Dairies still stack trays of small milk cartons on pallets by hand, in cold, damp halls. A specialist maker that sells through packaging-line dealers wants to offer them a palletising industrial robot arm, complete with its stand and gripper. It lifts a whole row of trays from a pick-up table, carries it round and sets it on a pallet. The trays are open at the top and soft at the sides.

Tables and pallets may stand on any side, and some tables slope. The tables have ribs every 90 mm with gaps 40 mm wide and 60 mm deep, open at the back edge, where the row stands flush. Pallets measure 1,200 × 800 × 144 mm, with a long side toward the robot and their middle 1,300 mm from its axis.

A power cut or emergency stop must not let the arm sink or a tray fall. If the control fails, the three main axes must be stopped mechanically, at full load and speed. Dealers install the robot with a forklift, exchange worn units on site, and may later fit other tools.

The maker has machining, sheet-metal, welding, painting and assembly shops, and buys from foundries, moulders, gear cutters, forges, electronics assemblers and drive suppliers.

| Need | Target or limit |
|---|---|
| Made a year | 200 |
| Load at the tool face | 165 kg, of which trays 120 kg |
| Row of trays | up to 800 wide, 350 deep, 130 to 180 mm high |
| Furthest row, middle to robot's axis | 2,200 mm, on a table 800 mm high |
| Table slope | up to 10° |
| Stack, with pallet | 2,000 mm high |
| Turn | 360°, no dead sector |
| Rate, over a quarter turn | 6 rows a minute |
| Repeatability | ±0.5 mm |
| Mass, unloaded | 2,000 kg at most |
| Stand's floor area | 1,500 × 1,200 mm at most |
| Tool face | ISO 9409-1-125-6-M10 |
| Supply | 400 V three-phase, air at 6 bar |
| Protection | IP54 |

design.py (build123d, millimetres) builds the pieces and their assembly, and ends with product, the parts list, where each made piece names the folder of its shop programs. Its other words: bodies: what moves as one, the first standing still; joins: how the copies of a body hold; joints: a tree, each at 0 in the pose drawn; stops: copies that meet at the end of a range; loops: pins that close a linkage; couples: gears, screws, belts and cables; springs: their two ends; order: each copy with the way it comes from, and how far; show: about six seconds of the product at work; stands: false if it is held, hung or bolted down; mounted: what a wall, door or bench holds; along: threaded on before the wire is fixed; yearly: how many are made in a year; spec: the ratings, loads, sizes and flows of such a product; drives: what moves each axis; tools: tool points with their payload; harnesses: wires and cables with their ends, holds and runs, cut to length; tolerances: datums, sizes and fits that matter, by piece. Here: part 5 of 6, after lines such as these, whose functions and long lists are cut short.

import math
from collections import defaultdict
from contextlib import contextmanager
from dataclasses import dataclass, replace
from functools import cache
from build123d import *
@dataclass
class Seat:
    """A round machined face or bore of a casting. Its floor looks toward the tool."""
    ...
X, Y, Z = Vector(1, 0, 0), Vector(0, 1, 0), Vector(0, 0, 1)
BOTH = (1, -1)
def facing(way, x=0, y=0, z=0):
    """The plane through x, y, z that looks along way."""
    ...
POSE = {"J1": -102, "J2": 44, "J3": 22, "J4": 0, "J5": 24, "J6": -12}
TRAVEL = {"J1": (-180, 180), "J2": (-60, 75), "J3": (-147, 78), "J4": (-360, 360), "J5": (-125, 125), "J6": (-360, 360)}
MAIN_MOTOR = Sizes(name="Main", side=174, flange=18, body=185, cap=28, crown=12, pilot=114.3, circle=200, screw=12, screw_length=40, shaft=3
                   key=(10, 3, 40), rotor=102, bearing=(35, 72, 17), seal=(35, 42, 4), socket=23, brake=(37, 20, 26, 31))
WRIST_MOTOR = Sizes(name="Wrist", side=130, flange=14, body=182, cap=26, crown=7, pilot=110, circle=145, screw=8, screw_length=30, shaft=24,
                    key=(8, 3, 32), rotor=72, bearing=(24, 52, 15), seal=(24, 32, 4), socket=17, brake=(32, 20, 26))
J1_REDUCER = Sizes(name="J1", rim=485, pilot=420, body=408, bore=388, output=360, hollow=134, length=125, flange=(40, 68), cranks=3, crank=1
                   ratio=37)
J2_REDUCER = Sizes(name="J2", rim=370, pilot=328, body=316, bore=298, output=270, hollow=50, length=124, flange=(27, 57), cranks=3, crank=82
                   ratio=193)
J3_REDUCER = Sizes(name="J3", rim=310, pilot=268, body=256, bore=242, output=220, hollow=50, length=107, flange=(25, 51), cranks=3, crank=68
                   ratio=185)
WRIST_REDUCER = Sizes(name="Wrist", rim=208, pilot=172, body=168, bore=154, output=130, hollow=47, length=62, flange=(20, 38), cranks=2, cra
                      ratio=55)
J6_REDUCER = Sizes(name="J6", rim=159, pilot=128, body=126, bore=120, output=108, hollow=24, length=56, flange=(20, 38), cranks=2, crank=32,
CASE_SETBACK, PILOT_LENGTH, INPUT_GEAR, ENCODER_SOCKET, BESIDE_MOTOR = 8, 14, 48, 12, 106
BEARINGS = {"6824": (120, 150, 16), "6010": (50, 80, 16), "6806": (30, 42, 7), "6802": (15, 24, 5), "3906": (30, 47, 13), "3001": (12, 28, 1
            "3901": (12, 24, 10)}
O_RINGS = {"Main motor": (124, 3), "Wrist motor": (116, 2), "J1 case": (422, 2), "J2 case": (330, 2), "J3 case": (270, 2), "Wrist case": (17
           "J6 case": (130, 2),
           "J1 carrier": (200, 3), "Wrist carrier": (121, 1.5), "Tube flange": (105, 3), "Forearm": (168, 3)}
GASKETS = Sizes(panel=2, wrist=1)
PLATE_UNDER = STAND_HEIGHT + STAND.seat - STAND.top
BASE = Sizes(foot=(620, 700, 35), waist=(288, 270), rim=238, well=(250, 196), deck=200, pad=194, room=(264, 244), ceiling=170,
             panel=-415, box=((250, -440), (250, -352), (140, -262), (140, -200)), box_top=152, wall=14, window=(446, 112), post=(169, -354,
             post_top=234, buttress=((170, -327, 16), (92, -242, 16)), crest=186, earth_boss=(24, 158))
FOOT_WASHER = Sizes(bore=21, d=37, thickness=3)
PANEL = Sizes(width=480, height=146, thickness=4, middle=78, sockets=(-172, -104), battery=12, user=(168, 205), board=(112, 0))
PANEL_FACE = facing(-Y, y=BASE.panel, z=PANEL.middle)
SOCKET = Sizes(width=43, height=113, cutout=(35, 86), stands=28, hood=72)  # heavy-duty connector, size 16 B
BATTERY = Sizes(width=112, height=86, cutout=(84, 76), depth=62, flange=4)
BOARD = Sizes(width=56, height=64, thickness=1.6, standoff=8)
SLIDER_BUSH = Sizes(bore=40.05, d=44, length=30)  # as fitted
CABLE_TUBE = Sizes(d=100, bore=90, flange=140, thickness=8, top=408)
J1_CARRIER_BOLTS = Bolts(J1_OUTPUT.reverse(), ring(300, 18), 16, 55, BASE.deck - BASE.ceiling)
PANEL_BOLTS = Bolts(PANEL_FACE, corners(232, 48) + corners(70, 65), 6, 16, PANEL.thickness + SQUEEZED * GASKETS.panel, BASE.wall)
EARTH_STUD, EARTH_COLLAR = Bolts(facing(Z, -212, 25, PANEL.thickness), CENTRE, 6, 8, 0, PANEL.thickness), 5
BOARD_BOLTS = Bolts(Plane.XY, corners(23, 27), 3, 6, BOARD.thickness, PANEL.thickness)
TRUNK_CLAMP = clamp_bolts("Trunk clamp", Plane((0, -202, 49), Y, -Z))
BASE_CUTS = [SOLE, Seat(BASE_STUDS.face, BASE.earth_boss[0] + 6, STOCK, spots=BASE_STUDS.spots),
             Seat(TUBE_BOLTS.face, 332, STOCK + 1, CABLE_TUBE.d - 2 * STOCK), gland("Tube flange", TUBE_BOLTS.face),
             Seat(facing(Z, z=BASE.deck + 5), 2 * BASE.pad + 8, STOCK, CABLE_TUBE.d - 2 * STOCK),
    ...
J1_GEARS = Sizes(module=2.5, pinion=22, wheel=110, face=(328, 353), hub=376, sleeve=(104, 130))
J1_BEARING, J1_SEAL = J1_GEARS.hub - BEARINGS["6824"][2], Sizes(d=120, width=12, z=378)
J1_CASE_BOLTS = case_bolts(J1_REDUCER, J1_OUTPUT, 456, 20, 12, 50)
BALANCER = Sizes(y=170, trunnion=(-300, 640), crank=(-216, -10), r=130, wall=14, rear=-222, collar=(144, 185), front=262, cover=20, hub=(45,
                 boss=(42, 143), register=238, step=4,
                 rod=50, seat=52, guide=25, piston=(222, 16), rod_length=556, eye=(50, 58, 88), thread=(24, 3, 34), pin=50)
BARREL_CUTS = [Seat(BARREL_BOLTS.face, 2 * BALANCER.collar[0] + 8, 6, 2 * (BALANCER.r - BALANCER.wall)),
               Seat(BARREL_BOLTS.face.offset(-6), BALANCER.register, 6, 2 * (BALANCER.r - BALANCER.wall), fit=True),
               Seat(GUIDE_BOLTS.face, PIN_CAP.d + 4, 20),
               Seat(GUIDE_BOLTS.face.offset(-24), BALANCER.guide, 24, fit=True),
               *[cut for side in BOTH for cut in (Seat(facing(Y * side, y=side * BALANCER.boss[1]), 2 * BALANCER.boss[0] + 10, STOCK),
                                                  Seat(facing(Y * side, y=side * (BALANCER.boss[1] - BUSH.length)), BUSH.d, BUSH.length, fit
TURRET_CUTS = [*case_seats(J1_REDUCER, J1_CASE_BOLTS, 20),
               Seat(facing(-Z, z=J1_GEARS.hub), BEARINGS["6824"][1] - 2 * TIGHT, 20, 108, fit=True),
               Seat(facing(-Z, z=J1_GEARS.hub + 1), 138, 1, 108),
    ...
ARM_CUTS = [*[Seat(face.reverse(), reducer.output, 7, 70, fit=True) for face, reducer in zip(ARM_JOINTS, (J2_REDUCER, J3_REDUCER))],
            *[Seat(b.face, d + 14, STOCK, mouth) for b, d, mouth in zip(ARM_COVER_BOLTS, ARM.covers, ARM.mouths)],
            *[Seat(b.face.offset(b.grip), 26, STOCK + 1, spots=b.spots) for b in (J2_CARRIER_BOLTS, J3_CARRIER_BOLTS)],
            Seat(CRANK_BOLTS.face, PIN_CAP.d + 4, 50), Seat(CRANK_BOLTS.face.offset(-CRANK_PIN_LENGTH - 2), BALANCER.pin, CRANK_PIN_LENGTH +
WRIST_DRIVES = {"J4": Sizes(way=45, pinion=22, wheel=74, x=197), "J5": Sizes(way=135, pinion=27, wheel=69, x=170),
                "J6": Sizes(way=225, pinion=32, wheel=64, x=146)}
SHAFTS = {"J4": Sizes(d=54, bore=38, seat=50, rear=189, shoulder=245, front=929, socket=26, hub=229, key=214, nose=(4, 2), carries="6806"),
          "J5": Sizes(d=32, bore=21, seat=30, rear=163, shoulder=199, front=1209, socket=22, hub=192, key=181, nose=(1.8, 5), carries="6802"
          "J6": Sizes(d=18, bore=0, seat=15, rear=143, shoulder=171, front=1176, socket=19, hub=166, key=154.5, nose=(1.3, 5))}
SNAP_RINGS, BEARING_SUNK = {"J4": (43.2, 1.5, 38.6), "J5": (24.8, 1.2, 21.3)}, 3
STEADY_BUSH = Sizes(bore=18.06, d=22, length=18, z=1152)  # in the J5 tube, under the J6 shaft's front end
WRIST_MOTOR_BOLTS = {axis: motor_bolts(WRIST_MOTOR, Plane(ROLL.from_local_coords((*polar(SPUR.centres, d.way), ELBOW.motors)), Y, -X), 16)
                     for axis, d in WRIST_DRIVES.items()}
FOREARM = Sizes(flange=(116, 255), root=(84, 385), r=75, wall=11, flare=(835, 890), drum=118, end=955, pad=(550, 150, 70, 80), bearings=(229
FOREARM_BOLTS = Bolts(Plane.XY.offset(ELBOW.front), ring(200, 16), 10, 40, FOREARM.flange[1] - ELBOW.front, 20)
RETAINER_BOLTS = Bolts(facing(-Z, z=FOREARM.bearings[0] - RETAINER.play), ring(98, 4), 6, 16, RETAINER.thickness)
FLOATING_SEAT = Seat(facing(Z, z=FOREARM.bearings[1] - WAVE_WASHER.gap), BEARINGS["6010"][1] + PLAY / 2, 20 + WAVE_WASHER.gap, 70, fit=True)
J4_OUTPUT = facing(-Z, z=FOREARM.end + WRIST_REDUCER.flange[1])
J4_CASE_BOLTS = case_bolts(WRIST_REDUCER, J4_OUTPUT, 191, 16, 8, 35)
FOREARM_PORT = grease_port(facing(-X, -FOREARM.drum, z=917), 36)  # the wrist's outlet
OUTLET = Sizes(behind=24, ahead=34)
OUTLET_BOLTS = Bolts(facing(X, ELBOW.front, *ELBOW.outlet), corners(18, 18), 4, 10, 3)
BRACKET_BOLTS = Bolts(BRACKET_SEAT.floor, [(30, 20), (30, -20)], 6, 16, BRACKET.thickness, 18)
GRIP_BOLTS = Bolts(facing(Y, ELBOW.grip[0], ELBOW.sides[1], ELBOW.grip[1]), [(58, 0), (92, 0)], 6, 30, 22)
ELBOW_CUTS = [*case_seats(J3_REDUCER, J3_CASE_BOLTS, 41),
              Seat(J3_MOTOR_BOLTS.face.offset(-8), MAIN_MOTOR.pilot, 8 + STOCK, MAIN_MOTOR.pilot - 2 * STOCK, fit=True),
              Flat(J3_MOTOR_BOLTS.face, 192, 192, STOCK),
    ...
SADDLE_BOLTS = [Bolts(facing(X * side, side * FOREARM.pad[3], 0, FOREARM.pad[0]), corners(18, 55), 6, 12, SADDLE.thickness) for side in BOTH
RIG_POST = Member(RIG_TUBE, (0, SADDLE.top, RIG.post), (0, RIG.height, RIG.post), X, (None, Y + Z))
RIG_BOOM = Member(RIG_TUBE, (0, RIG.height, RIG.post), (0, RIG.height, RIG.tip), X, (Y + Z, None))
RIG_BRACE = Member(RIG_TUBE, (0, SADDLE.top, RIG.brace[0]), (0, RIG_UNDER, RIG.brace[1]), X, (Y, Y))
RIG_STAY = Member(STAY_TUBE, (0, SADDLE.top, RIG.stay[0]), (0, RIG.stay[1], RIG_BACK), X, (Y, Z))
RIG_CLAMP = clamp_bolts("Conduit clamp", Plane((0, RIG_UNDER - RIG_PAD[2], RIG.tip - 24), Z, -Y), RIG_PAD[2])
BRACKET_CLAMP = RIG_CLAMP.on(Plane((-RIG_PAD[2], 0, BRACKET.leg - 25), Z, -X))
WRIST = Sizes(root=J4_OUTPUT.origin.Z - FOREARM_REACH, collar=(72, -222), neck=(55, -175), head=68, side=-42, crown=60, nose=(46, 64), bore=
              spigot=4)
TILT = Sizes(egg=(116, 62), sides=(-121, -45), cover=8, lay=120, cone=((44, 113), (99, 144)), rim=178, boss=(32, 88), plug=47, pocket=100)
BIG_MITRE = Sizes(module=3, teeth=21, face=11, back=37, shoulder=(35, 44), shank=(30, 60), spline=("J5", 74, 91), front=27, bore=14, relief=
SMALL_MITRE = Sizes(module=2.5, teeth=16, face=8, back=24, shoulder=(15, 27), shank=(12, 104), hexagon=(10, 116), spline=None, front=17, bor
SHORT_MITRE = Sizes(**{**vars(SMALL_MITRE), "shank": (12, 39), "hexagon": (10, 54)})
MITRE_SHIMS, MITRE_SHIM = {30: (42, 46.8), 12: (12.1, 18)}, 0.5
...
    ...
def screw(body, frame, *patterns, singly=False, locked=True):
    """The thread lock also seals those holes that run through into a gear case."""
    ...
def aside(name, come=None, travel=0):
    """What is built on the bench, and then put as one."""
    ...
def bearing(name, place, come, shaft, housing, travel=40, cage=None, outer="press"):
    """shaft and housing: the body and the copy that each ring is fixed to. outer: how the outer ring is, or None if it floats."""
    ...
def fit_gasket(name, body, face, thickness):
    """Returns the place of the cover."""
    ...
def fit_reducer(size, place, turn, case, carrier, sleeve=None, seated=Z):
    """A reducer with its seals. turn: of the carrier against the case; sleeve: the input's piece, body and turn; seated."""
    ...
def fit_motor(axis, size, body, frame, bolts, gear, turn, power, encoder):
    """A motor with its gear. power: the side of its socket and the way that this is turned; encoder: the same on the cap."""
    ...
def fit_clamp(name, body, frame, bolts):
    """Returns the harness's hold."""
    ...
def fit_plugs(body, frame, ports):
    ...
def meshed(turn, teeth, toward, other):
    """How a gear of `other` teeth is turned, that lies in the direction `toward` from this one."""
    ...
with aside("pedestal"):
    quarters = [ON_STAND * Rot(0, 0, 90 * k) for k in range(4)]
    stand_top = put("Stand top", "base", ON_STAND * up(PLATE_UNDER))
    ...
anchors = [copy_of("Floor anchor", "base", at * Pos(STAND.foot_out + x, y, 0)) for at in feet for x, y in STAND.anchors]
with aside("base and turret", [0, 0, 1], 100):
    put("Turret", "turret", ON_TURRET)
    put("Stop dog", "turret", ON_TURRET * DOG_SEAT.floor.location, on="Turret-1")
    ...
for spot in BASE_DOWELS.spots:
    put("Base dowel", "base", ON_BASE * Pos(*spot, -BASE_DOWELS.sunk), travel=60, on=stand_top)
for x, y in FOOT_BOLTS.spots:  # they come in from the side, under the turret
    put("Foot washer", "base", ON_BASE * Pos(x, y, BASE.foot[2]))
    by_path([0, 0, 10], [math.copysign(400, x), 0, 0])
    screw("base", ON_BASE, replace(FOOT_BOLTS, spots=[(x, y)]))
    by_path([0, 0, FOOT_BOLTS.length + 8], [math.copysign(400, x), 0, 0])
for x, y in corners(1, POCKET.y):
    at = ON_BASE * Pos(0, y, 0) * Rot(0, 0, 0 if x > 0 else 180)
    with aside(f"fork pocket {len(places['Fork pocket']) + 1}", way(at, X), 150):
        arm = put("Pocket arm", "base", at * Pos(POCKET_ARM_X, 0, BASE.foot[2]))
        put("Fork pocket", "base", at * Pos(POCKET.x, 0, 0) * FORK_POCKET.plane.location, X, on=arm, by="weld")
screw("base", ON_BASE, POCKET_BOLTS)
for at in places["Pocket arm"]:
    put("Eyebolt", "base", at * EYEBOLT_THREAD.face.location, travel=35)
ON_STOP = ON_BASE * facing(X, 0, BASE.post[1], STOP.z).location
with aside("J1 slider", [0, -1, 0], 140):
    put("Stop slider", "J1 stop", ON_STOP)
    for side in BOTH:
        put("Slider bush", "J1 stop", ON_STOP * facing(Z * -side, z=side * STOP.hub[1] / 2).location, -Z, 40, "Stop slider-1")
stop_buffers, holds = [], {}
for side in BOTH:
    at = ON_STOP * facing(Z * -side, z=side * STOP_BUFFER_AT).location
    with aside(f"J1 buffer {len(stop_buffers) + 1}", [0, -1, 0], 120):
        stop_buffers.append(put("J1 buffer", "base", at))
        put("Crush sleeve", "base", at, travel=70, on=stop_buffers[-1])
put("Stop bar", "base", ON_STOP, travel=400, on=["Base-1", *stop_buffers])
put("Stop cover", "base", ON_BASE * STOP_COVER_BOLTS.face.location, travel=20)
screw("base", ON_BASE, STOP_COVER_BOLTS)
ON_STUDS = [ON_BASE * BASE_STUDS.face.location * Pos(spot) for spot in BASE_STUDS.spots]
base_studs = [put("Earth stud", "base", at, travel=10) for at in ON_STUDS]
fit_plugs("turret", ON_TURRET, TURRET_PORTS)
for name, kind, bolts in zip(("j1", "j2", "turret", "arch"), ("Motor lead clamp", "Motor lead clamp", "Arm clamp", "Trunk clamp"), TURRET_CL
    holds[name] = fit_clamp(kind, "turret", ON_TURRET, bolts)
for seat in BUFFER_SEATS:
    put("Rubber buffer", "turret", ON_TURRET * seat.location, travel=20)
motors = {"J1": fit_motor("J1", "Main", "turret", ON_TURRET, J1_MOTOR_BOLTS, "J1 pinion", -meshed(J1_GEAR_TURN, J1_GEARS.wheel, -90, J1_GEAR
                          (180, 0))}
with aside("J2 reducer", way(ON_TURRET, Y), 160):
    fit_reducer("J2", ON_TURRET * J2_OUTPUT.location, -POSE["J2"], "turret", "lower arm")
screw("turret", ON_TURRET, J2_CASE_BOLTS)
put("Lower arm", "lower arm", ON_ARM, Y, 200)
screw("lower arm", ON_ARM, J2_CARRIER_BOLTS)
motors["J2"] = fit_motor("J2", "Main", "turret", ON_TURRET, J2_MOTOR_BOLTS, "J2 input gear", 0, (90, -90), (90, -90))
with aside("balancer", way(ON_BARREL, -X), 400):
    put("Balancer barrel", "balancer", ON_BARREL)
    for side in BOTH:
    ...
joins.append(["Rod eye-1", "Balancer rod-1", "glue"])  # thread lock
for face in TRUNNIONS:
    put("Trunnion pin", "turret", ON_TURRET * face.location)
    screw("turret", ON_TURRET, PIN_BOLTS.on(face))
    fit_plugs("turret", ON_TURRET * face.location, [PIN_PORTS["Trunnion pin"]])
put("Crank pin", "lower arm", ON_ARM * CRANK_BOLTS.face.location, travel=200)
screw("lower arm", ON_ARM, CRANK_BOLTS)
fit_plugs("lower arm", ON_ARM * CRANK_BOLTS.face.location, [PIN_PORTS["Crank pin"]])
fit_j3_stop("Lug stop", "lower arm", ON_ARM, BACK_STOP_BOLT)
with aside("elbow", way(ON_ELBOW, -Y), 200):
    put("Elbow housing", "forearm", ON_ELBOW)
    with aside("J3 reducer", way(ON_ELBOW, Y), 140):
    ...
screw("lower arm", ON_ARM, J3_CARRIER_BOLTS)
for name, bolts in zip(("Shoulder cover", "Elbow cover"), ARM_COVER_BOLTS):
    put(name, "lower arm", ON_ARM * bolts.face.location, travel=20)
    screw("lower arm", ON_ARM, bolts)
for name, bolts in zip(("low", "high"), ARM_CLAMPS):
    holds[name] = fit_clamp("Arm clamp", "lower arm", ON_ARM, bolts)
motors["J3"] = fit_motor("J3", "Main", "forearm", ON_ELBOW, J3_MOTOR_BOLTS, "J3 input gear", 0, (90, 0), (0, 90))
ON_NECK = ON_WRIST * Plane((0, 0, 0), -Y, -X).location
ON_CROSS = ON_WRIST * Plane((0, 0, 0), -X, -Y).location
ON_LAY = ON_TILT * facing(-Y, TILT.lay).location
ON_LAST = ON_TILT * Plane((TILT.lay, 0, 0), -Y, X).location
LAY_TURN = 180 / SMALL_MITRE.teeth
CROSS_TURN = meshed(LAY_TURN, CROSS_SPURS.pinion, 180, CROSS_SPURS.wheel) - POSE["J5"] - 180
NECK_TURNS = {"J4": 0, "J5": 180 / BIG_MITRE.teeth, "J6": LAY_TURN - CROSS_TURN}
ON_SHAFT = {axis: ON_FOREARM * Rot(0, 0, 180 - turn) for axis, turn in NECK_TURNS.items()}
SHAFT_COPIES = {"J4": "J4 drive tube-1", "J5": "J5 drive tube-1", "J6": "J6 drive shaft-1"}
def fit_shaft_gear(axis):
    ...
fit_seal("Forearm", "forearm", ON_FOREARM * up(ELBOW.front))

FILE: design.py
with aside("forearm", way(ON_FOREARM), 140):
    put("Forearm", "forearm", ON_FOREARM)
    fit_plugs("forearm", ON_FOREARM, [FOREARM_PORT])
    outer, around = ("forearm", "Forearm-1"), None
    for axis, name, z in (("J4", "6010", FOREARM.bearings[0]), ("J5", "6806", bearing_seat("J4")), ("J6", "6802", bearing_seat("J5"))):
        inner = (f"{axis} shaft", SHAFT_COPIES[axis])
        put(inner[1][:-2], inner[0], ON_SHAFT[axis], travel=1100)
        if around:
            put(f"{around} tube seal", outer[0], ON_FOREARM * up(seal_seat(around)), -Z, 70, outer[1])
        bearing(name, ON_FOREARM * up(z), -Z, inner, outer, 70)
        if around:
            put(f"{around} tube snap ring", outer[0], ON_FOREARM * up(z - SNAP_RINGS[around][1]), -Z, 40)
        if axis == "J4":
            put("Bearing retainer", "forearm", ON_FOREARM * RETAINER_BOLTS.face.location, travel=60)
            screw("forearm", ON_FOREARM, RETAINER_BOLTS)
            put("Wave washer", "forearm", ON_FOREARM * FLOATING_SEAT.floor.location)
            bearing(name, ON_FOREARM * up(FOREARM.bearings[1]), Z, inner, outer, 80, outer=None)
            put("Circlip 50", inner[0], ON_SHAFT[axis] * up(FRONT_CIRCLIP))
        if axis == "J5":
            put("Steady bush", inner[0], ON_FOREARM * up(STEADY_BUSH.z), on=inner[1])
        fit_shaft_gear(axis)
        outer, around = inner, axis
screw("forearm", ON_FOREARM, FOREARM_BOLTS, singly=True)


def fit_shim(m, body, frame, come, travel=90):
    put(f"Mitre shim {m.shank[0]}", body, frame * up(m.shoulder[1] - MITRE_SHIM), come, travel)


def fit_mitres(frame, turns, big_body, small_body, shaft, housing):
    """A J5 mitre gear in its bearing, with a J6 mitre's shaft running inside it. The outer ring slides in onto its shim, and is bonded once that is right."""
    big, small = put("J5 mitre gear", big_body, frame * up(0, turns[0])), f"{shaft}-{len(places[shaft]) + 1}"
    bearing("3906", frame * up(BIG_MITRE.shoulder[1]), Z, (big_body, big), housing, outer="glue")
    put("Circlip 30", big_body, frame * up(BIG_MITRE.shoulder[1] + BEARINGS["3906"][2]), travel=30)
    bearing("3001", frame * up(BIG_MITRE.front), -Z, (small_body, small), (big_body, big))
    fit_shim(SMALL_MITRE, small_body, frame, -Z)
    put(shaft, small_body, frame * up(0, turns[1]), -Z, 120)
    return big, small


# The wrist goes on before its motors. Its three splines enter one after the other, and each shaft is turned to suit through a motor's opening
with aside("wrist", way(ON_FOREARM), 330):
    put("Wrist body", "wrist", ON_WRIST)
    put("Mitre shim 30", "wrist", ON_NECK * up(MITRE_FLOOR - MITRE_SHIM), -Z, 140)
    with aside("neck mitres", way(ON_WRIST, X), 200):
        neck_mitres = fit_mitres(ON_NECK, (NECK_TURNS["J5"], NECK_TURNS["J6"]), "J5 shaft", "J6 shaft", "J6 neck shaft", ("wrist", "Wrist body-1"))
    with aside("J4 reducer", way(ON_WRIST, -X), 90):
        fit_reducer("Wrist", ON_FOREARM * J4_OUTPUT.location, -POSE["J4"], "forearm", "wrist", ("J4 input sleeve", "J4 shaft", 0))
    screw("wrist", ON_WRIST, J4_CARRIER_BOLTS)
    with aside("tilting housing", way(ON_TILT, -Y), 160):
        put("Tilting housing", "hand", ON_TILT)
        lay = ("J6 lay shaft", "J6 mitre shaft-1")
        fit_plugs("hand", ON_TILT, J6_PORTS)
        bearing("3001", ON_LAY * up(LAY_BEARINGS[0]), -Z, lay, ("hand", "Tilting housing-1"), 150)
        fit_shim(SMALL_MITRE, lay[0], ON_LAY, -Z, 150)
        put("J6 mitre shaft", lay[0], ON_LAY * up(0, LAY_TURN), -Z, 230)
        bearing("3901", ON_LAY * up(LAY_BEARINGS[1]), Z, lay, ("hand", "Tilting housing-1"), cage=COUPLED[lay[0]])
        put("Lay sealing cap", "hand", ON_TILT * facing(Y, TILT.lay, TILT.boss[1]).location, on="Tilting housing-1")
        with aside("J5 reducer", way(ON_TILT, -Y), 90):
            fit_reducer("Wrist", ON_TILT * J5_OUTPUT.location, POSE["J5"], "hand", "wrist", ("J5 input sleeve", "J5 input", POSE["J5"]), -Z)
        screw("hand", ON_TILT, J5_CASE_BOLTS)
        put("Mitre shim 30", "wrist", ON_CROSS * up(MITRE_FLOOR - MITRE_SHIM), -Z, 40)
        with aside("cross mitres", way(ON_TILT, Y), 130):
            cross_mitres = fit_mitres(ON_CROSS, (0, CROSS_TURN), "J5 input", "J6 cross shaft", "J6 mitre shaft", ("wrist", "Wrist reducer carrier-2"))
        bearing("3901", ON_CROSS * up(LAY_BEARINGS[1]), Z, ("J6 cross shaft", cross_mitres[1]), ("J5 input", "J5 input sleeve-1"))
    screw("wrist", ON_WRIST, J5_CARRIER_BOLTS)
    put("Wrist sealing cap", "wrist", ON_WRIST * facing(X, WRIST.nose[1]).location, on="Wrist body-1")  # both meshes are gauged through its bore first
    by_path(way(ON_WRIST, X * 9), way(ON_WRIST, Z * 150))
    for name, body, at, shaft in (("Cross gear", "J6 cross shaft", ON_CROSS * up(0, CROSS_TURN), cross_mitres[1]),
                                  ("Lay gear", lay[0], ON_LAY * up(0, LAY_TURN), lay[1])):
        put(name, body, at * up(SMALL_MITRE.shank[1]), travel=30, on=shaft)
        put("Circlip 10", body, at * up(SMALL_MITRE.hexagon[1]), travel=20)
    ON_COVER = fit_gasket("Wrist gasket", "hand", ON_TILT * COVER_BOLTS.face.location, GASKETS.wrist)
    put("Wrist cover", "hand", ON_COVER)
    screw("hand", ON_TILT, COVER_BOLTS)
    fit_plugs("hand", ON_COVER, [COVER_PORT])
    with aside("J6 reducer", way(ON_TILT, X), 80):
        fit_reducer("J6", ON_TILT * J6_OUTPUT.location, 90 - POSE["J6"], "hand", "gripper", ("J6 input sleeve", "J6 input", 0))
        fit_shim(SHORT_MITRE, "J6 input", ON_LAST, -Z)
        put("J6 mitre gear", "J6 input", ON_LAST, -Z, on="J6 input sleeve-1")  # against an anvil in the carrier's bore, which is capped afterwards
        put("Hand sealing cap", "gripper", ON_TILT * J6_OUTPUT.location * facing(-Z).location, travel=20, on="J6 reducer carrier-1")
    screw("hand", ON_TILT, J6_CASE_BOLTS)
    put("Tool flange", "gripper", ON_FLANGE)
    screw("gripper", ON_FLANGE, J6_CARRIER_BOLTS)
screw("forearm", ON_FOREARM, J4_CASE_BOLTS, singly=True)
for (axis, drive), power, encoder in zip(WRIST_DRIVES.items(), ((270, 180), (180, 0), (180, 0)), ((0, 135), (0, 45), (90, 90))):
    turn = meshed(180 - NECK_TURNS[axis], drive.wheel, drive.way, drive.pinion)
    motors[axis] = fit_motor(axis, "Wrist", "forearm", ON_ELBOW, WRIST_MOTOR_BOLTS[axis], f"{axis} pinion", turn, power, encoder)

with aside("outrigger", way(ON_FOREARM, Y), 170):  # MIG welded
    saddle = put("Outrigger saddle", "forearm", ON_FOREARM)
    post = put("Outrigger post", "forearm", ON_FOREARM * RIG_POST.plane.location, on=saddle, by="weld")
    boom = put("Outrigger boom", "forearm", ON_FOREARM * RIG_BOOM.plane.location, on=post, by="weld")
    put("Outrigger brace", "forearm", ON_FOREARM * RIG_BRACE.plane.location, X, 120, [saddle, boom], "weld")
    put("Outrigger stay", "forearm", ON_FOREARM * RIG_STAY.plane.location, X, 120, [saddle, post], "weld")
    put("Outrigger pad", "forearm", ON_FOREARM * RIG_CLAMP.face.location, on=boom, by="weld")
screw("forearm", ON_FOREARM, *SADDLE_BOLTS)
dress_holds = {"boom": fit_clamp("Conduit clamp", "forearm", ON_FOREARM, RIG_CLAMP)}

# ---------------------------------------------------------------- gripper; its frame is TIG welded
# For each member, and each of its copies: what it is welded to
WELDS = {"beam": [""], "link": ["beam-1"] * 2, "front beam": ["link-1, link-2"], "post": ["beam-1"] * 2, "centre post": ["beam-1"],
         "stay": ["post-1, front beam-1", "post-2, front beam-1"],
         "bar": ["centre post-1, post-1"] * 2 + ["centre post-1, post-2"] * 2, "stud": ["beam-1, bar-1", "beam-1, bar-3"],
         "low stud": ["bar-1, bar-2", "bar-3, bar-4"],
         "fence": ["beam-1"] * 2, "runner": ["post-1", "post-2"], "sill": ["runner-1, runner-2"], "tail post": ["runner-1", "runner-2"],
         "cylinder post": ["sill-1"],
         "chord": ["beam-1, tail post-1", "beam-1, tail post-2", "beam-1, cylinder post-1"], "strut": ["runner-1, chord-1", "runner-2, chord-2"],
         "brace": ["post-1, chord-1", "post-2, chord-2"], "tail brace": ["runner-1, tail post-1", "runner-2, tail post-2"],
         "knee": ["sill-1, tail post-1", "sill-1, tail post-2"],
         "right diagonal": ["bar-1, chord-1"], "left diagonal": ["bar-3, chord-2"]}
LAID_FROM = {"diagonal": Z, "chord": Z, "beam": Z, "link": Z, "bar": Y, "stud": Y, "knee": -Y, "sill": -Y, "post": -Y, "fence": -Y}
FROM_BELOW, ON_FORK = ON_GRIPPER * Rot(0, 180, 0), ON_GRIPPER * Pos(0, FORK.y, FORK_TOP)
with aside("gripper", [0, 0, -1], 60):
    with aside("gripper frame"):
        for name, (member, spots) in FRAME.items():
            for at, welds in zip(spots, WELDS[name.removeprefix("Gripper ")]):
                tube = copy_of(name, "gripper", ON_GRIPPER * at * member.plane.location)
                joins += [[tube, f"Gripper {other}", "weld"] for other in welds.split(", ") if other]
                come = LAID_FROM.get(name.split()[-1], X * math.copysign(1, at.position.X))
                step([tube], way(ON_GRIPPER, come), 50)
        ON_VALVES = ON_GRIPPER * Pos(*VALVES.at, G.low + T)
        put("Valve plate", "gripper", ON_VALVES, travel=20, on="Gripper sill-1", by="weld")
        ON_POST = ON_GRIPPER * POST_FACE.location
        put("Conduit post", "gripper", ON_POST, travel=20, on="Gripper front beam-1", by="weld")
    put("Gripper plate", "gripper", ON_GRIPPER * up(-G.plate[2]))
    screw("gripper", FROM_BELOW * up(G.plate[2]), PLATE_BOLTS)
    put("Tool dowel", "gripper", ON_GRIPPER * Pos(*TOOL_PIN[0], -G.plate[2]), on="Gripper plate-1")
    put("Centring boss", "gripper", ON_GRIPPER, on="Gripper plate-1")
    ON_INLET = ON_POST * INLET_BOLTS.face.location
    put("Hose inlet", "gripper", ON_INLET)
    screw("gripper", ON_POST, INLET_BOLTS)
    dress_holds["post"] = fit_clamp("Conduit clamp", "gripper", ON_POST, POST_CLAMP)
    ON_ISLAND = ON_VALVES * Pos(0, VALVES.block_y, VALVES.plate[2])
    put("Valve island", "gripper", ON_ISLAND, travel=20)
    screw("gripper", ON_ISLAND, VALVE_BOLTS.on(facing(-Z)))
    step([copy_of("Fork cylinder", "gripper", ON_GRIPPER * Pos(0, RODLESS_Y, RODLESS.z)),
          copy_of("Fork piston", "fork piston", ON_GRIPPER * Pos(0, FORK.y, RODLESS.z))])
    by_path([0, 0, -20], [80, 0, 0])
    step([copy_of("Shim washer", "gripper", ON_GRIPPER * RODLESS_BOLTS[1].face.location * Pos(spot)) for spot in RODLESS_BOLTS[1].spots], way(ON_GRIPPER, X),
         50)
    screw("gripper", ON_GRIPPER, *RODLESS_BOLTS)
    for side in BOTH:
        at = ON_GRIPPER * Pos(RAIL_SEAT.origin + X * side * G.side)
        put("Guide rail", "gripper", at, -Z, 40)
        screw("gripper", at, RAIL_BOLTS)
        for ahead in BOTH:
            put("Guide block", "fork", at * Pos(0, FORK.y + ahead * RAIL.blocks - RAIL_SEAT.origin.Y, 0), -Y, 230)
        put("Carriage plate", "fork", ON_FORK * Pos(side * G.side, 0), -Z, 30)
        screw("fork", ON_FORK * Pos(side * G.side, 0), BLOCK_SCREWS)
        at = ON_GRIPPER * Pos(side * G.links, PRESSER.cylinder_y, G.top - M)
        step([copy_of("Presser cylinder", "gripper", at), copy_of("Presser piston", "presser", at)], [0, 0, -1], 40)
        screw("gripper", at, PRESSER_BOLTS)
    with aside("fork", [0, 0, -1], 130):
        put("Fork bar", "fork", ON_FORK * FORK_BAR.plane.location)
        ON_LUG = ON_FORK * Plane.YZ.location * up(-LUG.thickness / 2)
        put("Fork lug", "fork", ON_LUG, Y)
        put("Lug pin", "fork", ON_LUG * LUG_PIN.floor.location, on="Fork lug-1")
        step([copy_of("Tine", "fork", ON_FORK * Pos(x, 0, FORK.tine[1] / 2) * TINE.plane.location) for x in TINES], [0, 0, 1], 40)
        screw("fork", ON_FORK, LUG_BOLTS)
        screw("fork", ON_FORK, TINE_BOLTS, locked=False)
        step([copy_of("Lock nut", "fork", ON_FORK * facing(-Z, *spot, -FORK_TUBE.wall).location) for spot in TINE_BOLTS.spots], [0, 0, -1], 45)
    for side in BOTH:
        at = ON_FORK * Pos(side * G.side, 0)
        put("Backing plate", "fork", at * up(-CARRIAGE_BOLTS.grip), X * side, 160)
        screw("fork", at, CARRIAGE_BOLTS)
screw("gripper", ON_FLANGE, TOOL_BOLTS)
ON_PRESSER = ON_GRIPPER * Pos(0, PRESSER.y, PRESSER.z)
with aside("presser", way(ON_PRESSER, -Z), 60):
    put("Presser plate", "presser", ON_PRESSER * up(-PRESSER.plate[2]))
    for at in (ON_PRESSER * Pos(0, y) for y in RIB_ROWS):
        put("Presser rib", "presser", at * PRESSER_RIB.plane.location, Y)
        screw("presser", at, RIB_BOLTS, locked=False)
        step([copy_of("Lock nut", "presser", at * Pos(*spot, TRUSS_TUBE.wall)) for spot in RIB_BOLTS.spots], way(at), 35)
screw("presser", FROM_BELOW * Pos(0, PRESSER.y, -PRESSER.z), shifted(YOKE_BOLTS, YOKES, Plane.XY))

# ---------------------------------------------------------------- the ends of the arm's harness: trunk clamp, tool outlet and connector panel
holds["trunk"] = fit_clamp("Trunk clamp", "base", ON_BASE, TRUNK_CLAMP)  # through the pedestal's window, once the harness lies in the base
holds["trunk"]["after"] = holds["trunk"]["by"]
put("Tube grommet", "base", ON_BASE * up(CABLE_TUBE.top), travel=30, on="Cable tube-1")  # opened at its slit, and closed round the harness
ON_HATCH = ON_STAND * up(PLATE_UNDER) * HATCH_BOLTS.face.location
put("Stand hatch", "base", ON_HATCH, travel=30)
screw("base", ON_STAND * up(PLATE_UNDER), HATCH_BOLTS)
put("Drain plug", "base", ON_HATCH * HATCH_DRAIN.face.location, travel=10)
CONNECTORS = {"power": ("Power socket", "Power plug", PANEL.sockets[0]), "signal": ("Panel socket", "Controller plug", PANEL.sockets[1])}
ON_OUTLET = ON_ELBOW * OUTLET_BOLTS.face.location
put("Tool outlet", "forearm", ON_OUTLET)
screw("forearm", ON_ELBOW, OUTLET_BOLTS)
ON_BRACKET = ON_ELBOW * BRACKET_BOLTS.face.location
with aside("conduit bracket", way(ON_BRACKET), 40):
    put("Conduit bracket", "forearm", ON_BRACKET)
    put("Outrigger pad", "forearm", ON_BRACKET * BRACKET_CLAMP.face.location, on="Conduit bracket-1", by="weld")
screw("forearm", ON_ELBOW, BRACKET_BOLTS)
dress_holds["bracket"] = fit_clamp("Conduit clamp", "forearm", ON_BRACKET, BRACKET_CLAMP)
ON_PANEL = fit_gasket("Panel gasket", "base", ON_BASE * PANEL_FACE.location, GASKETS.panel)
ON_BOARD = ON_PANEL * Pos(*PANEL.board, -BOARD.standoff) * Rot(0, 180, 0)
with aside("connector panel", [0, -1, 0], 100):
    put("Connector panel", "base", ON_PANEL)
    for name, _, x in CONNECTORS.values():
        put(name, "base", ON_PANEL * Pos(x, 0, PANEL.thickness))
    at = ON_PANEL * Pos(PANEL.battery, 0, PANEL.thickness)
    step([copy_of("Battery box", "base", at), *[copy_of("Backup cell", "base", at * Pos(x, y, BATTERY.flange - CELL.length)) for x, y in CELL.spots]], way(at),
         80)
    screw("base", ON_PANEL, PANEL_THREADS[2], locked=False)
    put("Battery lid", "base", at)
    screw("base", ON_PANEL, PANEL_THREADS[1], locked=False)
    screw("base", ON_PANEL, PANEL_THREADS[0])
    ON_EARTH = ON_PANEL * EARTH_STUD.face.location
    panel_stud = put("Earth stud", "base", ON_EARTH, travel=10)
    for name, x in zip(("Air inlet", "User socket"), PANEL.user):
        put(name, "base", ON_PANEL * Pos(x, 0, PANEL.thickness))
    step([copy_of("Board spacer", "base", ON_BOARD * Pos(x, y, -BOARD.standoff)) for x, y in BOARD_BOLTS.spots], way(ON_BOARD), 20)
    put("Battery board", "base", ON_BOARD)
    screw("base", ON_BOARD, BOARD_BOLTS)
screw("base", ON_BASE, PANEL_BOLTS)
for _, name, x in CONNECTORS.values():
    put(name, "base", ON_PANEL * Pos(x, 0, PANEL.thickness + SOCKET.stands))


# ================================================================ joints
def hinge(name, on, moves, frame, along=Z, **more):
    if name in TRAVEL:
        more["range"] = [limit - POSE[name] for limit in TRAVEL[name]]
    return {"name": name, "type": "hinge", "on": on, "moves": moves, "at": point(frame, 0, 0, 0), "axis": way(frame, along), **more}


def spindle(name, on, frame):
    """The hinge of a rotor or shaft, after that of its coupled share."""
    chain = [on, COUPLED[name], name] if name in COUPLED else [on, name]
    return [hinge(b, a, b, frame) for a, b in zip(chain, chain[1:])]


def slide(name, on, frame, along, low, high, **more):
    return {"name": name, "type": "slide", "on": on, "moves": name, "at": point(frame, 0, 0, 0), "axis": way(frame, along), "range": [low, high], **more}


def couple(follows, drive, ratio, follower, driver, **more):
    return {"follows": follows, "drive": drive, "ratio": ratio, "between": [follower, driver], **more}


strokes = [balancer_line(j2).length - balancer_line(POSE["J2"]).length for j2 in (0, TRAVEL["J2"][1])]

joints = [hinge("J1", "base", "turret", ON_BASE * up(BASE.deck + 60)),
          hinge("J2", "turret", "lower arm", ON_ARM * Pos(0, 30, 0), Y),
          hinge("J3", "lower arm", "forearm", ON_ELBOW * Pos(0, 100, 0), Y),
          hinge("J4", "forearm", "wrist", ON_FOREARM * up(FOREARM.end)),
          hinge("J5", "wrist", "hand", ON_WRIST * Pos(0, -70, 0), Y),
          hinge("J6", "hand", "gripper", ON_TILT * Pos(170, 0, 0), X),
          hinge("balancer", "turret", "balancer", ON_BARREL, Y),
          slide("balancer rod", "balancer", ON_BARREL * up(BALANCER.hub[1]), Z, strokes[0] - 1, strokes[1] + 1),
          slide("J1 stop", "base", ON_STOP, Z, -STOP_TRAVEL, STOP_TRAVEL),
          slide("fork", "gripper", ON_GRIPPER * Pos(G.side, FORK.y, RAIL_SEAT.origin.Z - RAIL.height / 2), Y, 0, FORK.stroke),
          slide("fork piston", "gripper", ON_GRIPPER * Pos(0, FORK.y, RODLESS.z), Y, 0, FORK.stroke),
          slide("presser", "gripper", ON_GRIPPER * Pos(G.links, PRESSER.cylinder_y, -180), Z, 0, PRESSER.stroke),
          *spindle("J1 input", "turret", ON_BASE * up(J1_BEARING)),
          *[joint for axis, at in motors.items() for joint in spindle(f"{axis} rotor", "turret" if axis in ("J1", "J2") else "forearm", at)],
          *spindle("J4 shaft", "forearm", ON_FOREARM * up(SHAFTS["J4"].hub)),
          *[joint for axis in ("J5", "J6") for joint in spindle(f"{axis} shaft", "wrist", ON_FOREARM * up(SHAFTS["J5"].front))],
          *spindle("J5 input", "hand", ON_CROSS * up(50)),
          *spindle("J6 cross shaft", "wrist", ON_CROSS * up(50)),
          *spindle("J6 lay shaft", "hand", ON_LAY * up(50)),
          *spindle("J6 input", "hand", ON_LAST * up(50))]
SPUR_RATIOS = {axis: -drive.wheel / drive.pinion for axis, drive in WRIST_DRIVES.items()}
couples = [couple("J1 input", "J1", -J1_REDUCER.ratio, "J1 input sleeve-1", "J1 reducer carrier-1", unit=True),
           couple("J1 rotor", "J1 input", J1_GEARS.wheel / J1_GEARS.pinion, "J1 pinion-1", "Centre gear-1"),
           couple("J2 rotor", "J2", J2_REDUCER.ratio, "J2 input gear-1", "J2 reducer carrier-1", unit=True),
           couple("J3 rotor", "J3", -J3_REDUCER.ratio, "J3 input gear-1", "J3 reducer carrier-1", unit=True),
           couple("J4 shaft", "J4", WRIST_REDUCER.ratio, "J4 input sleeve-1", "Wrist reducer carrier-1", unit=True),
           couple("J5 input", "J5", WRIST_REDUCER.ratio, "J5 input sleeve-1", "Wrist reducer carrier-2", unit=True),
           couple("J5 shaft", "J5 input", 1 - 1 / WRIST_REDUCER.ratio, neck_mitres[0], cross_mitres[0]),
           couple("J6 input", "J6", J6_REDUCER.ratio, "J6 input sleeve-1", "J6 reducer carrier-1", unit=True),
           couple("J6 lay shaft", "J6 input", -1, lay[1], "J6 mitre gear-1"),
           couple("J6 cross shaft", "J6 lay shaft", -CROSS_SPURS.pinion / CROSS_SPURS.wheel, "Cross gear-1", "Lay gear-1"),
           couple("J6 shaft", "J6 cross shaft", 1, neck_mitres[1], cross_mitres[1]),
           *[couple(f"{axis} rotor", f"{axis} shaft", ratio, f"{axis} pinion-1", f"{axis} shaft gear-1") for axis, ratio in SPUR_RATIOS.items()],
           *[couple(COUPLED[f"{axis} rotor"], "J4", SPUR_RATIOS[axis], f"{axis} pinion-1", f"{axis} shaft gear-1") for axis in ("J5", "J6")],
           couple(COUPLED["J6 lay shaft"], "J5", -CROSS_SPURS.wheel / CROSS_SPURS.pinion, "Lay gear-1", "Cross gear-1"),
           couple(COUPLED["J6 input"], COUPLED["J6 lay shaft"], -1, "J6 mitre gear-1", lay[1])]
# Rated and peak torque, as the reducers allow, and speed
RATINGS = {"J1": (3900, 9800, 105), "J2": (4400, 11000, 105), "J3": (3700, 9300, 105), "J4": (920, 2300, 130), "J5": (920, 2300, 130), "J6": (460, 1150, 210)}
drives = [{"joint": axis, "by": [f"{'Main' if k < 3 else 'Wrist'} motor {part}-{k % 3 + 1}" for part in ("stator", "rotor")], "rated": rated, "peak": peak,
           "speed": speed, "brake": True}
          for k, (axis, (rated, peak, speed)) in enumerate(RATINGS.items())]
drives[4]["with"] = drives[5]["with"] = "J4"  # the J6 motor turns with J5 as well
drives += [{"joint": "fork", "by": ["Fork cylinder-1", "Fork piston-1"], "rated": 680, "peak": 750, "speed": 500},
           {"joint": "presser", "by": ["Presser cylinder-1", "Presser piston-1"], "rated": 410, "peak": 480, "speed": 300}]  # one of two
# The reducers' h7 pilots go into H7 bores
tolerances = {name: {"features": [{"at": point(cut.floor.location, 0, 0, cut.depth / 2), "d": cut.d, "size": "H7"}
                                  for cut in cuts if isinstance(cut, Seat) and cut.fit and cut.d > 200]}
              for name, cuts in (("Base", BASE_CUTS), ("Turret", TURRET_CUTS), ("Lower arm", ARM_CUTS), ("Elbow housing", ELBOW_CUTS),
                                 ("Balancer barrel", BARREL_CUTS))}
tolerances["Wrist body"] = {"features": [{"at": point(J5_OUTPUT.location, 0, 0, -WRIST.spigot / 2), "d": WRIST.bore, "size": "H7"}]}
tolerances["Tool flange"] = {"features": [{"at": [*spot, FLANGE.thickness - 3], "d": d, "size": size}  # as ISO 9409-1 asks
                                          for spot, d, size in (((0, 0), FLANGE.pilot[0], "H7"), ((0, 0), FLANGE.d, "h8"), (TOOL_PIN[0], FLANGE.pin, "H7"))]}
tolerances["Forearm"] = {"features": [{"at": point(FLOATING_SEAT.floor.location, 0, 0, FLOATING_SEAT.depth / 2), "d": FLOATING_SEAT.d, "size": "JS7"}]}
tolerances["together"] = [["Base", "Stand top"]]

# ================================================================ wiring; the controller and its stop circuit stand in a cabinet of their own
# 400 V three-phase from the cabinet's six servo amplifiers, by the power socket and the motor leads: at stall 18 A to each of J1 to J3
# and 9 A to each of J4 to J6; over a cycle, 12 A and 4 A at most.
# Protective earth: a core to each motor, a 6 mm2 lead of its own to a stud in the base casting, and a strap from the casting to the panel.
# The motor leads are fine-stranded cores, sleeved from the base's clamp to each motor. The signal cables are torsion cables for 360 degrees a metre.
# J1 twists them by 180 degrees over 770 mm between the two trunk clamps, 500 mm of which stand on the axis.
# 90 V from the cabinet's brake relays: 0.4 A to each brake, in the same leads. The stop button drops both, and the brakes close.
# 5 V from the servo card: 0.3 A to each encoder, with its serial pair, by the signal socket and the screened cables.
# 6 V from the battery box, through the battery board: 0.3 mA to each encoder, which then keeps its count with the power off.
# 24 V from the controller's I/O: 0.1 A to the gripper's two valves and four end switches, by the user socket. Air at 6 bar runs beside it.
# With their coils off the valves shut all ports: at a stop or a broken core, tines and presser stay where they are, and no carton drops.
def end(on, by, frame, at, out, **more):
    return {"on": on, "by": by, "at": point(frame, *at), "out": way(frame, out), **more}


def breakout(frame, at, along):
    return {"at": point(frame, *at), "along": way(frame, along)}


def led(frame, *spots):
    return [point(frame, *spot) for spot in spots]


def cable(kind, start, finish, cores, first=1, **more):
    return {"kind": kind, "from": start, "to": finish, "cores": [[net, str(first + k), str(k + 1), colour, amps]
                                                                 for k, (net, colour, amps) in enumerate(cores)], **more}


def hose(d, start, finish):
    return {"kind": "PU air hose", "d": d, "from": start, "to": finish}


def motor_wires():
    """In the power socket, the 4 mm2 cores take the 40 A contacts 1 to 12, and the others the 10 A contacts from 13."""
    heavy, light = iter(range(1, 13)), iter(range(13, 37))
    for k in range(1, 7):
        mm2, amps = (4, 18) if k <= 3 else (1.5, 9)
        cores = [(f"U{k}", mm2, "brown", amps), (f"V{k}", mm2, "black", amps), (f"W{k}", mm2, "grey", amps), ("PE", mm2, "green-yellow", 0),
                 (f"BRAKE{k}+", 0.5, "red", 0.4), (f"BRAKE{k}-", 0.5, "white", 0.4)]
        for pin, (net, size, colour, load) in enumerate(cores, 1):
            yield [net, f"power.{next(heavy if size == 4 else light)}", f"J{k} motor.{pin}", f"{size} mm2 {colour} PTFE flex 600 V", load]


def encoder_cores(k):
    return [(f"DATA{k}+", "green", 0.02), (f"DATA{k}-", "yellow", 0.02), ("+5V", "red", 0.3), ("GND", "black", 0.3), (f"BAT{k}", "brown", 0.01),
            ("SCREEN", "grey", 0)]


TOOL_CORES = [("+24V", "brown", 0.1), ("0V", "blue", 0.2), ("FORK_EXTEND", "white", 0.05), ("FORK_RETRACT", "black", 0.05), ("PRESSER_LIFT", "green", 0.05),
              ("PRESSER_LOWER", "violet", 0.05), ("FORK_IN", "yellow", 0.01), ("FORK_OUT", "grey", 0.01), ("PRESSER_UP", "pink", 0.01),
              ("PRESSER_DOWN", "red", 0.01)]
TOOL_CABLE = "12x0.14 screened robot cable"
CONTACTS = {"power": {"amps": 40, "mm2": 6}, "signal": {"amps": 16}}
BEHIND_PANEL = PANEL.thickness - 8
PLUGS = {MAIN_MOTOR.socket: "M23 6", WRIST_MOTOR.socket: "M17 6", ENCODER_SOCKET: "M12 8"}


def run(*via, **more):
    return {"via": list(via), **more}


arm_harness = {
    "name": "Arm", "after": "@presser",
    "ends": {**{name: end("Connector panel-1", "heavy-duty 40", ON_PANEL, (x, 0, BEHIND_PANEL), -Z, drawn=f"{socket}-1", **CONTACTS[name],
                          keyed="coding pins")
                for name, (socket, _, x) in CONNECTORS.items()},
             "air": end("Air inlet-1", "fitting", ON_PANEL, (PANEL.user[0], 0, BEHIND_PANEL), -Z),
             "user": end("User socket-1", "lead", ON_PANEL, (PANEL.user[1], 0, BEHIND_PANEL), -Z),
             "tool": end("Tool outlet-1", "M12 12", ON_OUTLET, (0, 6, -OUTLET.behind), -Z),
             "tool air": end("Tool outlet-1", "fitting", ON_OUTLET, (0, -10, -OUTLET.behind), -Z),
             "board": {"board": "Battery board-1", "ref": "J2"},
             **{f"{axis} {name}": end(socket, PLUGS[d], at, socket_mouth(d), X, keyed="marked with its axis, and cut to length")
                for axis in TRAVEL for name, (socket, at, d) in zip(("motor", "encoder"), sockets[axis])}},
    "holds": {**holds, "grip": {"by": "Elbow cable grip-1", **breakout(ON_GRIP, (0, 0, GRIP_BOLTS.grip / 2), Z)},
              "fan": breakout(ON_ELBOW, (0, 32, 196), -X), "near": breakout(ON_ELBOW, (-45, -178, 108), X)},
    "runs": [run("power", 340, "trunk", cover="ties"), run("signal", 305, "trunk", cover="ties"), run("air", 335, "trunk"), run("user", 360, "trunk"),
             run("board", 330, *led(ON_PANEL, (70, 20, -85), (-40, 25, -85)), "signal", cover="sleeve"),
             run("trunk", 770, *led(ON_BASE, (0, -70, 28), (0, 0, 100), (0, 0, 400), (0, 0, 440)), "arch", cover="sleeve"),
             run("arch", 525, *led(ON_TURRET, (12, -30, 692), (-60, -58, 690), (-100, -56, 560), (-115, -58, 432)), "j1", cover="sleeve"),
             run("arch", 470, *led(ON_TURRET, (32, -26, 680), (62, -56, 668), (70, -60, 560), (78, -72, 490), (112, -88, 432)), "j2", cover="sleeve"),
             run("j1", 235, *led(ON_TURRET, (-185, -175, 450)), "J1 motor", cover="sleeve"),
             run("j1", 365, *led(ON_TURRET, (-185, -170, 480), (-175, -165, 640)), "J1 encoder"),
             run("j2", 255, *led(ON_TURRET, (195, -200, 450), (165, -230, 520)), "J2 motor", cover="sleeve"),
             run("j2", 325, *led(ON_TURRET, (205, -220, 460), (195, -285, 570)), "J2 encoder"),
             run("arch", 635, *led(ON_TURRET, (14, -14, 672), (-30, -48, 672), (-52, -52, 590), (-50, -40, 480), (-38, 15, 440), (15, 100, 428)), "turret",
                 cover="sleeve"),
             run("turret", 895, *led(ON_TURRET, (150, 345, 470), (270, 365, 650)), *led(ON_ARM, (0, 335, 220)), "low", cover="sleeve"),
             run("low", 261, "high", cover="sleeve"),
             run("high", 830, *led(ON_ARM, (0, 370, 900)), *led(ON_ELBOW, (20, 400, 60), (80, 310, 195)), "grip", cover="sleeve"),
             run("grip", 165, "fan", cover="sleeve"),
             run("fan", 290, *led(ON_ELBOW, (-140, 25, 175), (-170, 65, 195)), "J4 motor", cover="sleeve"),
             *[run("fan", length, f"{axis} encoder") for axis, length in zip(WRIST_DRIVES, (130, 130, 120))],
             run("fan", 485, *led(ON_ELBOW, (-100, 5, 140), (-118, -20, 0), (-85, -22, -110)), "J3 motor", cover="sleeve"),
             run("fan", 365, *led(ON_ELBOW, (-85, 12, 160), (-108, -60, 100), (-100, -145, 100)), "near", cover="sleeve"),
             run("near", 155, *led(ON_ELBOW, (30, -205, 115)), "J3 encoder"),
             run("near", 240, *led(ON_ELBOW, (60, -200, 108), (95, -175, 135)), "J6 motor", cover="sleeve"),
             run("near", 335, *led(ON_ELBOW, (70, -180, 125), (100, -160, 230)), "J5 motor", cover="sleeve"),
             run("near", 350, *led(ON_ELBOW, (65, -160, 98), (100, -115, 35), (120, -65, -15)), "tool"),
             run("near", 420, *led(ON_ELBOW, (70, -175, 85), (103, -120, 10), (140, -60, -40)), "tool air", cover="sleeve")],
    "cables": [*[cable("6x0.25 screened robot cable", "signal", f"J{k} encoder", encoder_cores(k), 6 * k - 5) for k in range(1, 7)],
               cable(TOOL_CABLE, "user", "tool", TOOL_CORES), hose(8, "air", "tool air")],
    "wires": [*motor_wires(),
              *[[f"BAT{k}", f"board.{k}", f"signal.{6 * k - 1}", "AWG24 brown", 0.01] for k in range(1, 7)],
              *[["GND", f"board.{6 + k}", f"signal.{6 * k - 2}", "AWG24 black", 0.01] for k in range(1, 7)]]}  # each encoder has its own return
battery_harness = {
    "name": "Battery", "after": "Battery board-1",
    "ends": {"box": end("Battery box-1", "lead", ON_PANEL, (PANEL.battery + BATTERY.cutout[0] / 2 - 1, 14, -48), X),
             "board": {"board": "Battery board-1", "ref": "J1"}},
    "runs": [run("box", 95, "board")],
    "wires": [["BAT", "box.1", "board.1", "AWG22 red", 0.01], ["GND", "box.2", "board.2", "AWG22 black", 0.01]]}

PLUG_MOUTH = PANEL.thickness + SOCKET.stands + SOCKET.hood + 26
controller_harness = {
    "name": "Controller",
    "ends": {**{name: end(f"{socket}-1", "heavy-duty 40", ON_PANEL, (x, 0, PLUG_MOUTH), Z, drawn=f"{plug}-1", **CONTACTS[name], keyed="coding pins")
                for name, (socket, plug, x) in CONNECTORS.items()},
             "air": end("Air inlet-1", "fitting", ON_PANEL, (PANEL.user[0], 0, PANEL.thickness + 30), Z),
             "user": end("User socket-1", "M12 12", ON_PANEL, (PANEL.user[1], 0, PANEL.thickness + 30), Z),
             "earth": end(base_studs[0], "ring M6", ON_STUDS[0], (0, 0, EARTH_COLLAR), -X, row=[0, 0, 1]),
             "cabinet": {"by": "open", "at": [-150, -1000, 25], "out": [0, 1, 0]}},
    "holds": {"bundle": breakout(ON_BASE, (-100, -690, -260), -Z)},
    "runs": [*[run(name, length, "bundle", cover="blue sleeve") for name, length in (("power", 430), ("signal", 420), ("air", 550), ("user", 560))],
             run("earth", 665, *led(ON_BASE, (-292, -400, 155), (-270, -460, 130), (-235, -530, 50), (-205, -600, -30)), "bundle"),
             run("bundle", 1025, [-110, -700, 260], "cabinet", cover="blue sleeve")],
    "cables": [{"kind": "ready-made motor and brake cable", "d": 25, "from": "power", "to": "cabinet", "amps": 18},
               {"kind": "ready-made encoder cable", "d": 16, "from": "signal", "to": "cabinet", "amps": 0.3},
               cable(TOOL_CABLE, "user", "cabinet", TOOL_CORES), hose(8, "air", "cabinet")],
    "wires": [["PE", "earth.1", "cabinet.13", "6 mm2 green-yellow flex"]]}
strap_harness = {
    "name": "Earth strap",
    "ends": {"base": end(base_studs[1], "ring M6", ON_STUDS[1], (0, 0, EARTH_COLLAR), -Y, row=[0, 0, 1], after=base_studs[1]),
             "panel": end(panel_stud, "ring M6", ON_EARTH, (0, 0, EARTH_COLLAR), Y, row=way(ON_EARTH))},
    "runs": [run("base", 68, "panel")], "wires": [["PE", "base.1", "panel.1", "4 mm2 green-yellow flex"]]}

# The slack that winds round the wrist when J4 and J6 turn hangs behind it
WRIST_SLACK = ((1200, 70, 505), (1430, 230, 450), (1500, 420, 380), (1400, 500, 290), (1220, 365, 175), (1230, 200, 90))
# Each "mould" end is an M12 plug and a push-in fitting side by side
dress_harness = {
    "name": "Dress pack",
    "ends": {"elbow": end("Tool outlet-1", "mould", ON_OUTLET, (0, 0, OUTLET.ahead), Z),
             "gripper": end("Hose inlet-1", "mould", ON_INLET, (INLET.top, 0, INLET.depth / 2), X)},
    "holds": dress_holds,
    "runs": [run("elbow", 82, "bracket", cover="conduit 17"),
             run("bracket", 925, *led(ON_ELBOW, (500, -70, 0), (640, -125, 225), (760, -60, 470)), "boom", cover="conduit 17"),
             run("boom", 1920, *led(ON_ELBOW, *WRIST_SLACK), "post", cover="conduit 17"), run("post", 86, "gripper", cover="conduit 17")],
    "cables": [cable(TOOL_CABLE, "elbow", "gripper", TOOL_CORES), hose(8, "elbow", "gripper")]}


def switch_cable(name, ways, start, finish):
    return cable("4x0.14 cable", start, finish, [("+24V", "brown", 0.02), (f"{name}_{ways[0]}", "white", 0.01), ("0V", "blue", 0.02),
                                                 (f"{name}_{ways[1]}", "black", 0.01)])


PRESSER_SIDE, ISLAND = G.links - PRESSER.body[0] / 2, Vector(VALVES.block) / 2
gripper_harness = {
    "name": "Gripper",
    "ends": {"inlet": end("Hose inlet-1", "mould", ON_INLET, (INLET.outlet, 0, 0), -Z),
             "ports": end("Valve island-1", "fitting", ON_ISLAND, (0, ISLAND.Y, 12), Y, row=way(ON_ISLAND, X), pitch=11),
             "valves": end("Valve island-1", "M12 12", ON_ISLAND, (16, ISLAND.Y - 7, 36), Y),
             "inputs": end("Valve island-1", "M8 4", ON_ISLAND, (-16, ISLAND.Y - 7, 36), Y),
             **{f"switch {k + 1}": end(f"Presser cylinder-{k + 1}", "lead", ON_GRIPPER, (side * PRESSER_SIDE, PRESSER.cylinder_y - 30, -90), X * -side)
                for k, side in enumerate(BOTH)},
             **{f"presser {k + 1}": end(f"Presser cylinder-{k + 1}", "fitting", ON_GRIPPER, (side * PRESSER_SIDE, PRESSER.cylinder_y, -110), X * -side,
                                        row=[0, 0, 1], pitch=16)
                for k, side in enumerate(BOTH)}},
    "holds": {"chord": {"tie": "Gripper chord-3", **breakout(ON_GRIPPER, CHORD.plane.offset(150).origin - X * (T + 12), CHORD.plane.z_dir)},
              "post": breakout(ON_GRIPPER, (-M - 12, G.back, -80), Y)},
    "runs": [run("ports", 420, "chord", cover="spiral"), run("valves", 380, "chord"), run("inputs", 390, "chord"), run("chord", 175, "post", cover="spiral"),
             run("post", 305, "inlet", cover="spiral"), run("post", 490, *led(ON_GRIPPER, (-15, G.back + 75, -85), (120, G.back + 155, -100)), "presser 1",
                                                            cover="spiral"),
             run("post", 430, "presser 2", cover="spiral"), run("post", 415, "switch 2"),
             run("post", 470, *led(ON_GRIPPER, (-10, G.back + 55, -72), (120, G.back + 115, -78)), "switch 1")],
    "cables": [cable(TOOL_CABLE, "inlet", "valves", TOOL_CORES), hose(8, "inlet", "ports"),
               *[switch_cable("PRESSER", ("UP", "DOWN"), f"switch {k}", "inputs") for k in (1, 2)],
               *[hose(6, "ports", f"presser {k}") for k in (1, 1, 2, 2)]]}
FORK_CAP = Vector(-RODLESS.side / 2 - 2, G.tail + T + RODLESS.cap / 2, RODLESS.z)
fork_harnesses = [
    {"name": "Fork air", "runs": [run("ports", 220, "cylinder", cover="spiral")], "cables": [hose(6, "ports", "cylinder")] * 2,
     "ends": {"ports": end("Valve island-1", "fitting", ON_ISLAND, (-ISLAND.X, -20, 12), -X, row=way(ON_ISLAND, Y), pitch=14),
              "cylinder": end("Fork cylinder-1", "fitting", ON_GRIPPER, FORK_CAP, -X, row=[0, 0, 1], pitch=16)}},
    {"name": "Fork switches", "runs": [run("switches", 125, "inputs")], "cables": [switch_cable("FORK", ("IN", "OUT"), "switches", "inputs")],
     "ends": {"switches": end("Fork cylinder-1", "lead", ON_GRIPPER, (-20, -680, RODLESS.z + RODLESS.side / 2), Z),
              "inputs": end("Valve island-1", "M8 4", ON_ISLAND, (-16, -30, VALVES.block[2]), Z, keyed="cut to length")}}]
harnesses = [arm_harness, battery_harness, controller_harness, strap_harness, dress_harness, gripper_harness, *fork_harnesses]


def copies(piece, shape):
    return [place * shape for place in places[piece]]


if __name__ == "__main__":
    assembly = Compound(children=[
        *copies("Stand top", make_stand_top()),  # Stand top
        *copies("Stand leg", make_stand_leg()),  # Stand leg
        *copies("Stand rail", make_stand_rail()),  # Stand rail
        *copies("Stand knee", make_stand_knee()),  # Stand knee
        *copies("Stand foot", make_stand_foot()),  # Stand foot
        *copies("Stand gusset", make_stand_gusset()),  # Stand gusset
        *copies("Stand hatch", make_stand_hatch()),  # Stand hatch
        *copies("Drain plug", make_drain_plug()),  # Drain plug
        *copies("Floor anchor", make_floor_anchor()),  # Floor anchor
        *copies("Turret", make_turret()),  # Turret
        *copies("Cable tube seal", make_cable_tube_seal()),  # Cable tube seal
        *copies("J1 reducer case", reducer_case(J1_REDUCER, J1_CASE_BOLTS)),  # J1 reducer case
        *copies("J1 reducer carrier", reducer_carrier(J1_REDUCER, J1_CARRIER_BOLTS)),  # J1 reducer carrier
        *copies("J1 main bearing", main_bearing(J1_REDUCER)),  # J1 main bearing
        *copies("J1 cycloid disc", cycloid_disc(J1_REDUCER)),  # J1 cycloid disc
        *copies("J1 crankshaft", crankshaft(J1_REDUCER, REDUCERS["J1"][4])),  # J1 crankshaft
        *copies("J1 input sleeve", make_j1_input_sleeve()),  # J1 input sleeve

        *copies("J1 case seal", o_ring(*O_RINGS["J1 case"])),  # J1 case seal
        *copies("J1 carrier seal", o_ring(*O_RINGS["J1 carrier"])),  # J1 carrier seal
        *copies("Centre gear", make_centre_gear()),  # Centre gear
        *copies("Bearing 6824 inner ring", bearing_part("6824", "inner ring")),  # Bearing 6824 inner ring
        *copies("Bearing 6824 outer ring", bearing_part("6824", "outer ring")),  # Bearing 6824 outer ring
        *copies("Bearing 6824 ball cage", bearing_part("6824", "ball cage")),  # Bearing 6824 ball cage
        *copies("Base", make_base()),  # Base
        *copies("Base dowel", dowel(*DOWELS["Base dowel"])),  # Base dowel
        *copies("Foot washer", washer(FOOT_WASHER)),  # Foot washer
        *copies("Tube flange seal", o_ring(*O_RINGS["Tube flange"])),  # Tube flange seal
        *copies("Cable tube", make_cable_tube()),  # Cable tube
        *copies("Tube bush", make_tube_bush()),  # Tube bush
        *copies("Tube grommet", make_tube_grommet()),  # Tube grommet
        *copies("Trunk clamp", make_trunk_clamp()),  # Trunk clamp
        *copies("Fork pocket", make_fork_pocket()),  # Fork pocket
        *copies("Pocket arm", make_pocket_arm()),  # Pocket arm
        *copies("Eyebolt", make_eyebolt()),  # Eyebolt
        *copies("Stop slider", make_stop_slider()),  # Stop slider
        *copies("Slider bush", plain_bush(SLIDER_BUSH)),  # Slider bush
        *copies("J1 buffer", make_j1_buffer()),  # J1 buffer
        *copies("Crush sleeve", make_crush_sleeve()),  # Crush sleeve
        *copies("Stop buffer", make_stop_buffer()),  # Stop buffer
        *copies("Stop bar", make_stop_bar()),  # Stop bar
        *copies("Stop cover", make_stop_cover()),  # Stop cover
        *copies("Stop dog", make_stop_dog()),  # Stop dog
        *copies("Grease plug", make_grease_plug()),  # Grease plug
        *copies("Motor lead clamp", make_motor_lead_clamp()),  # Motor lead clamp
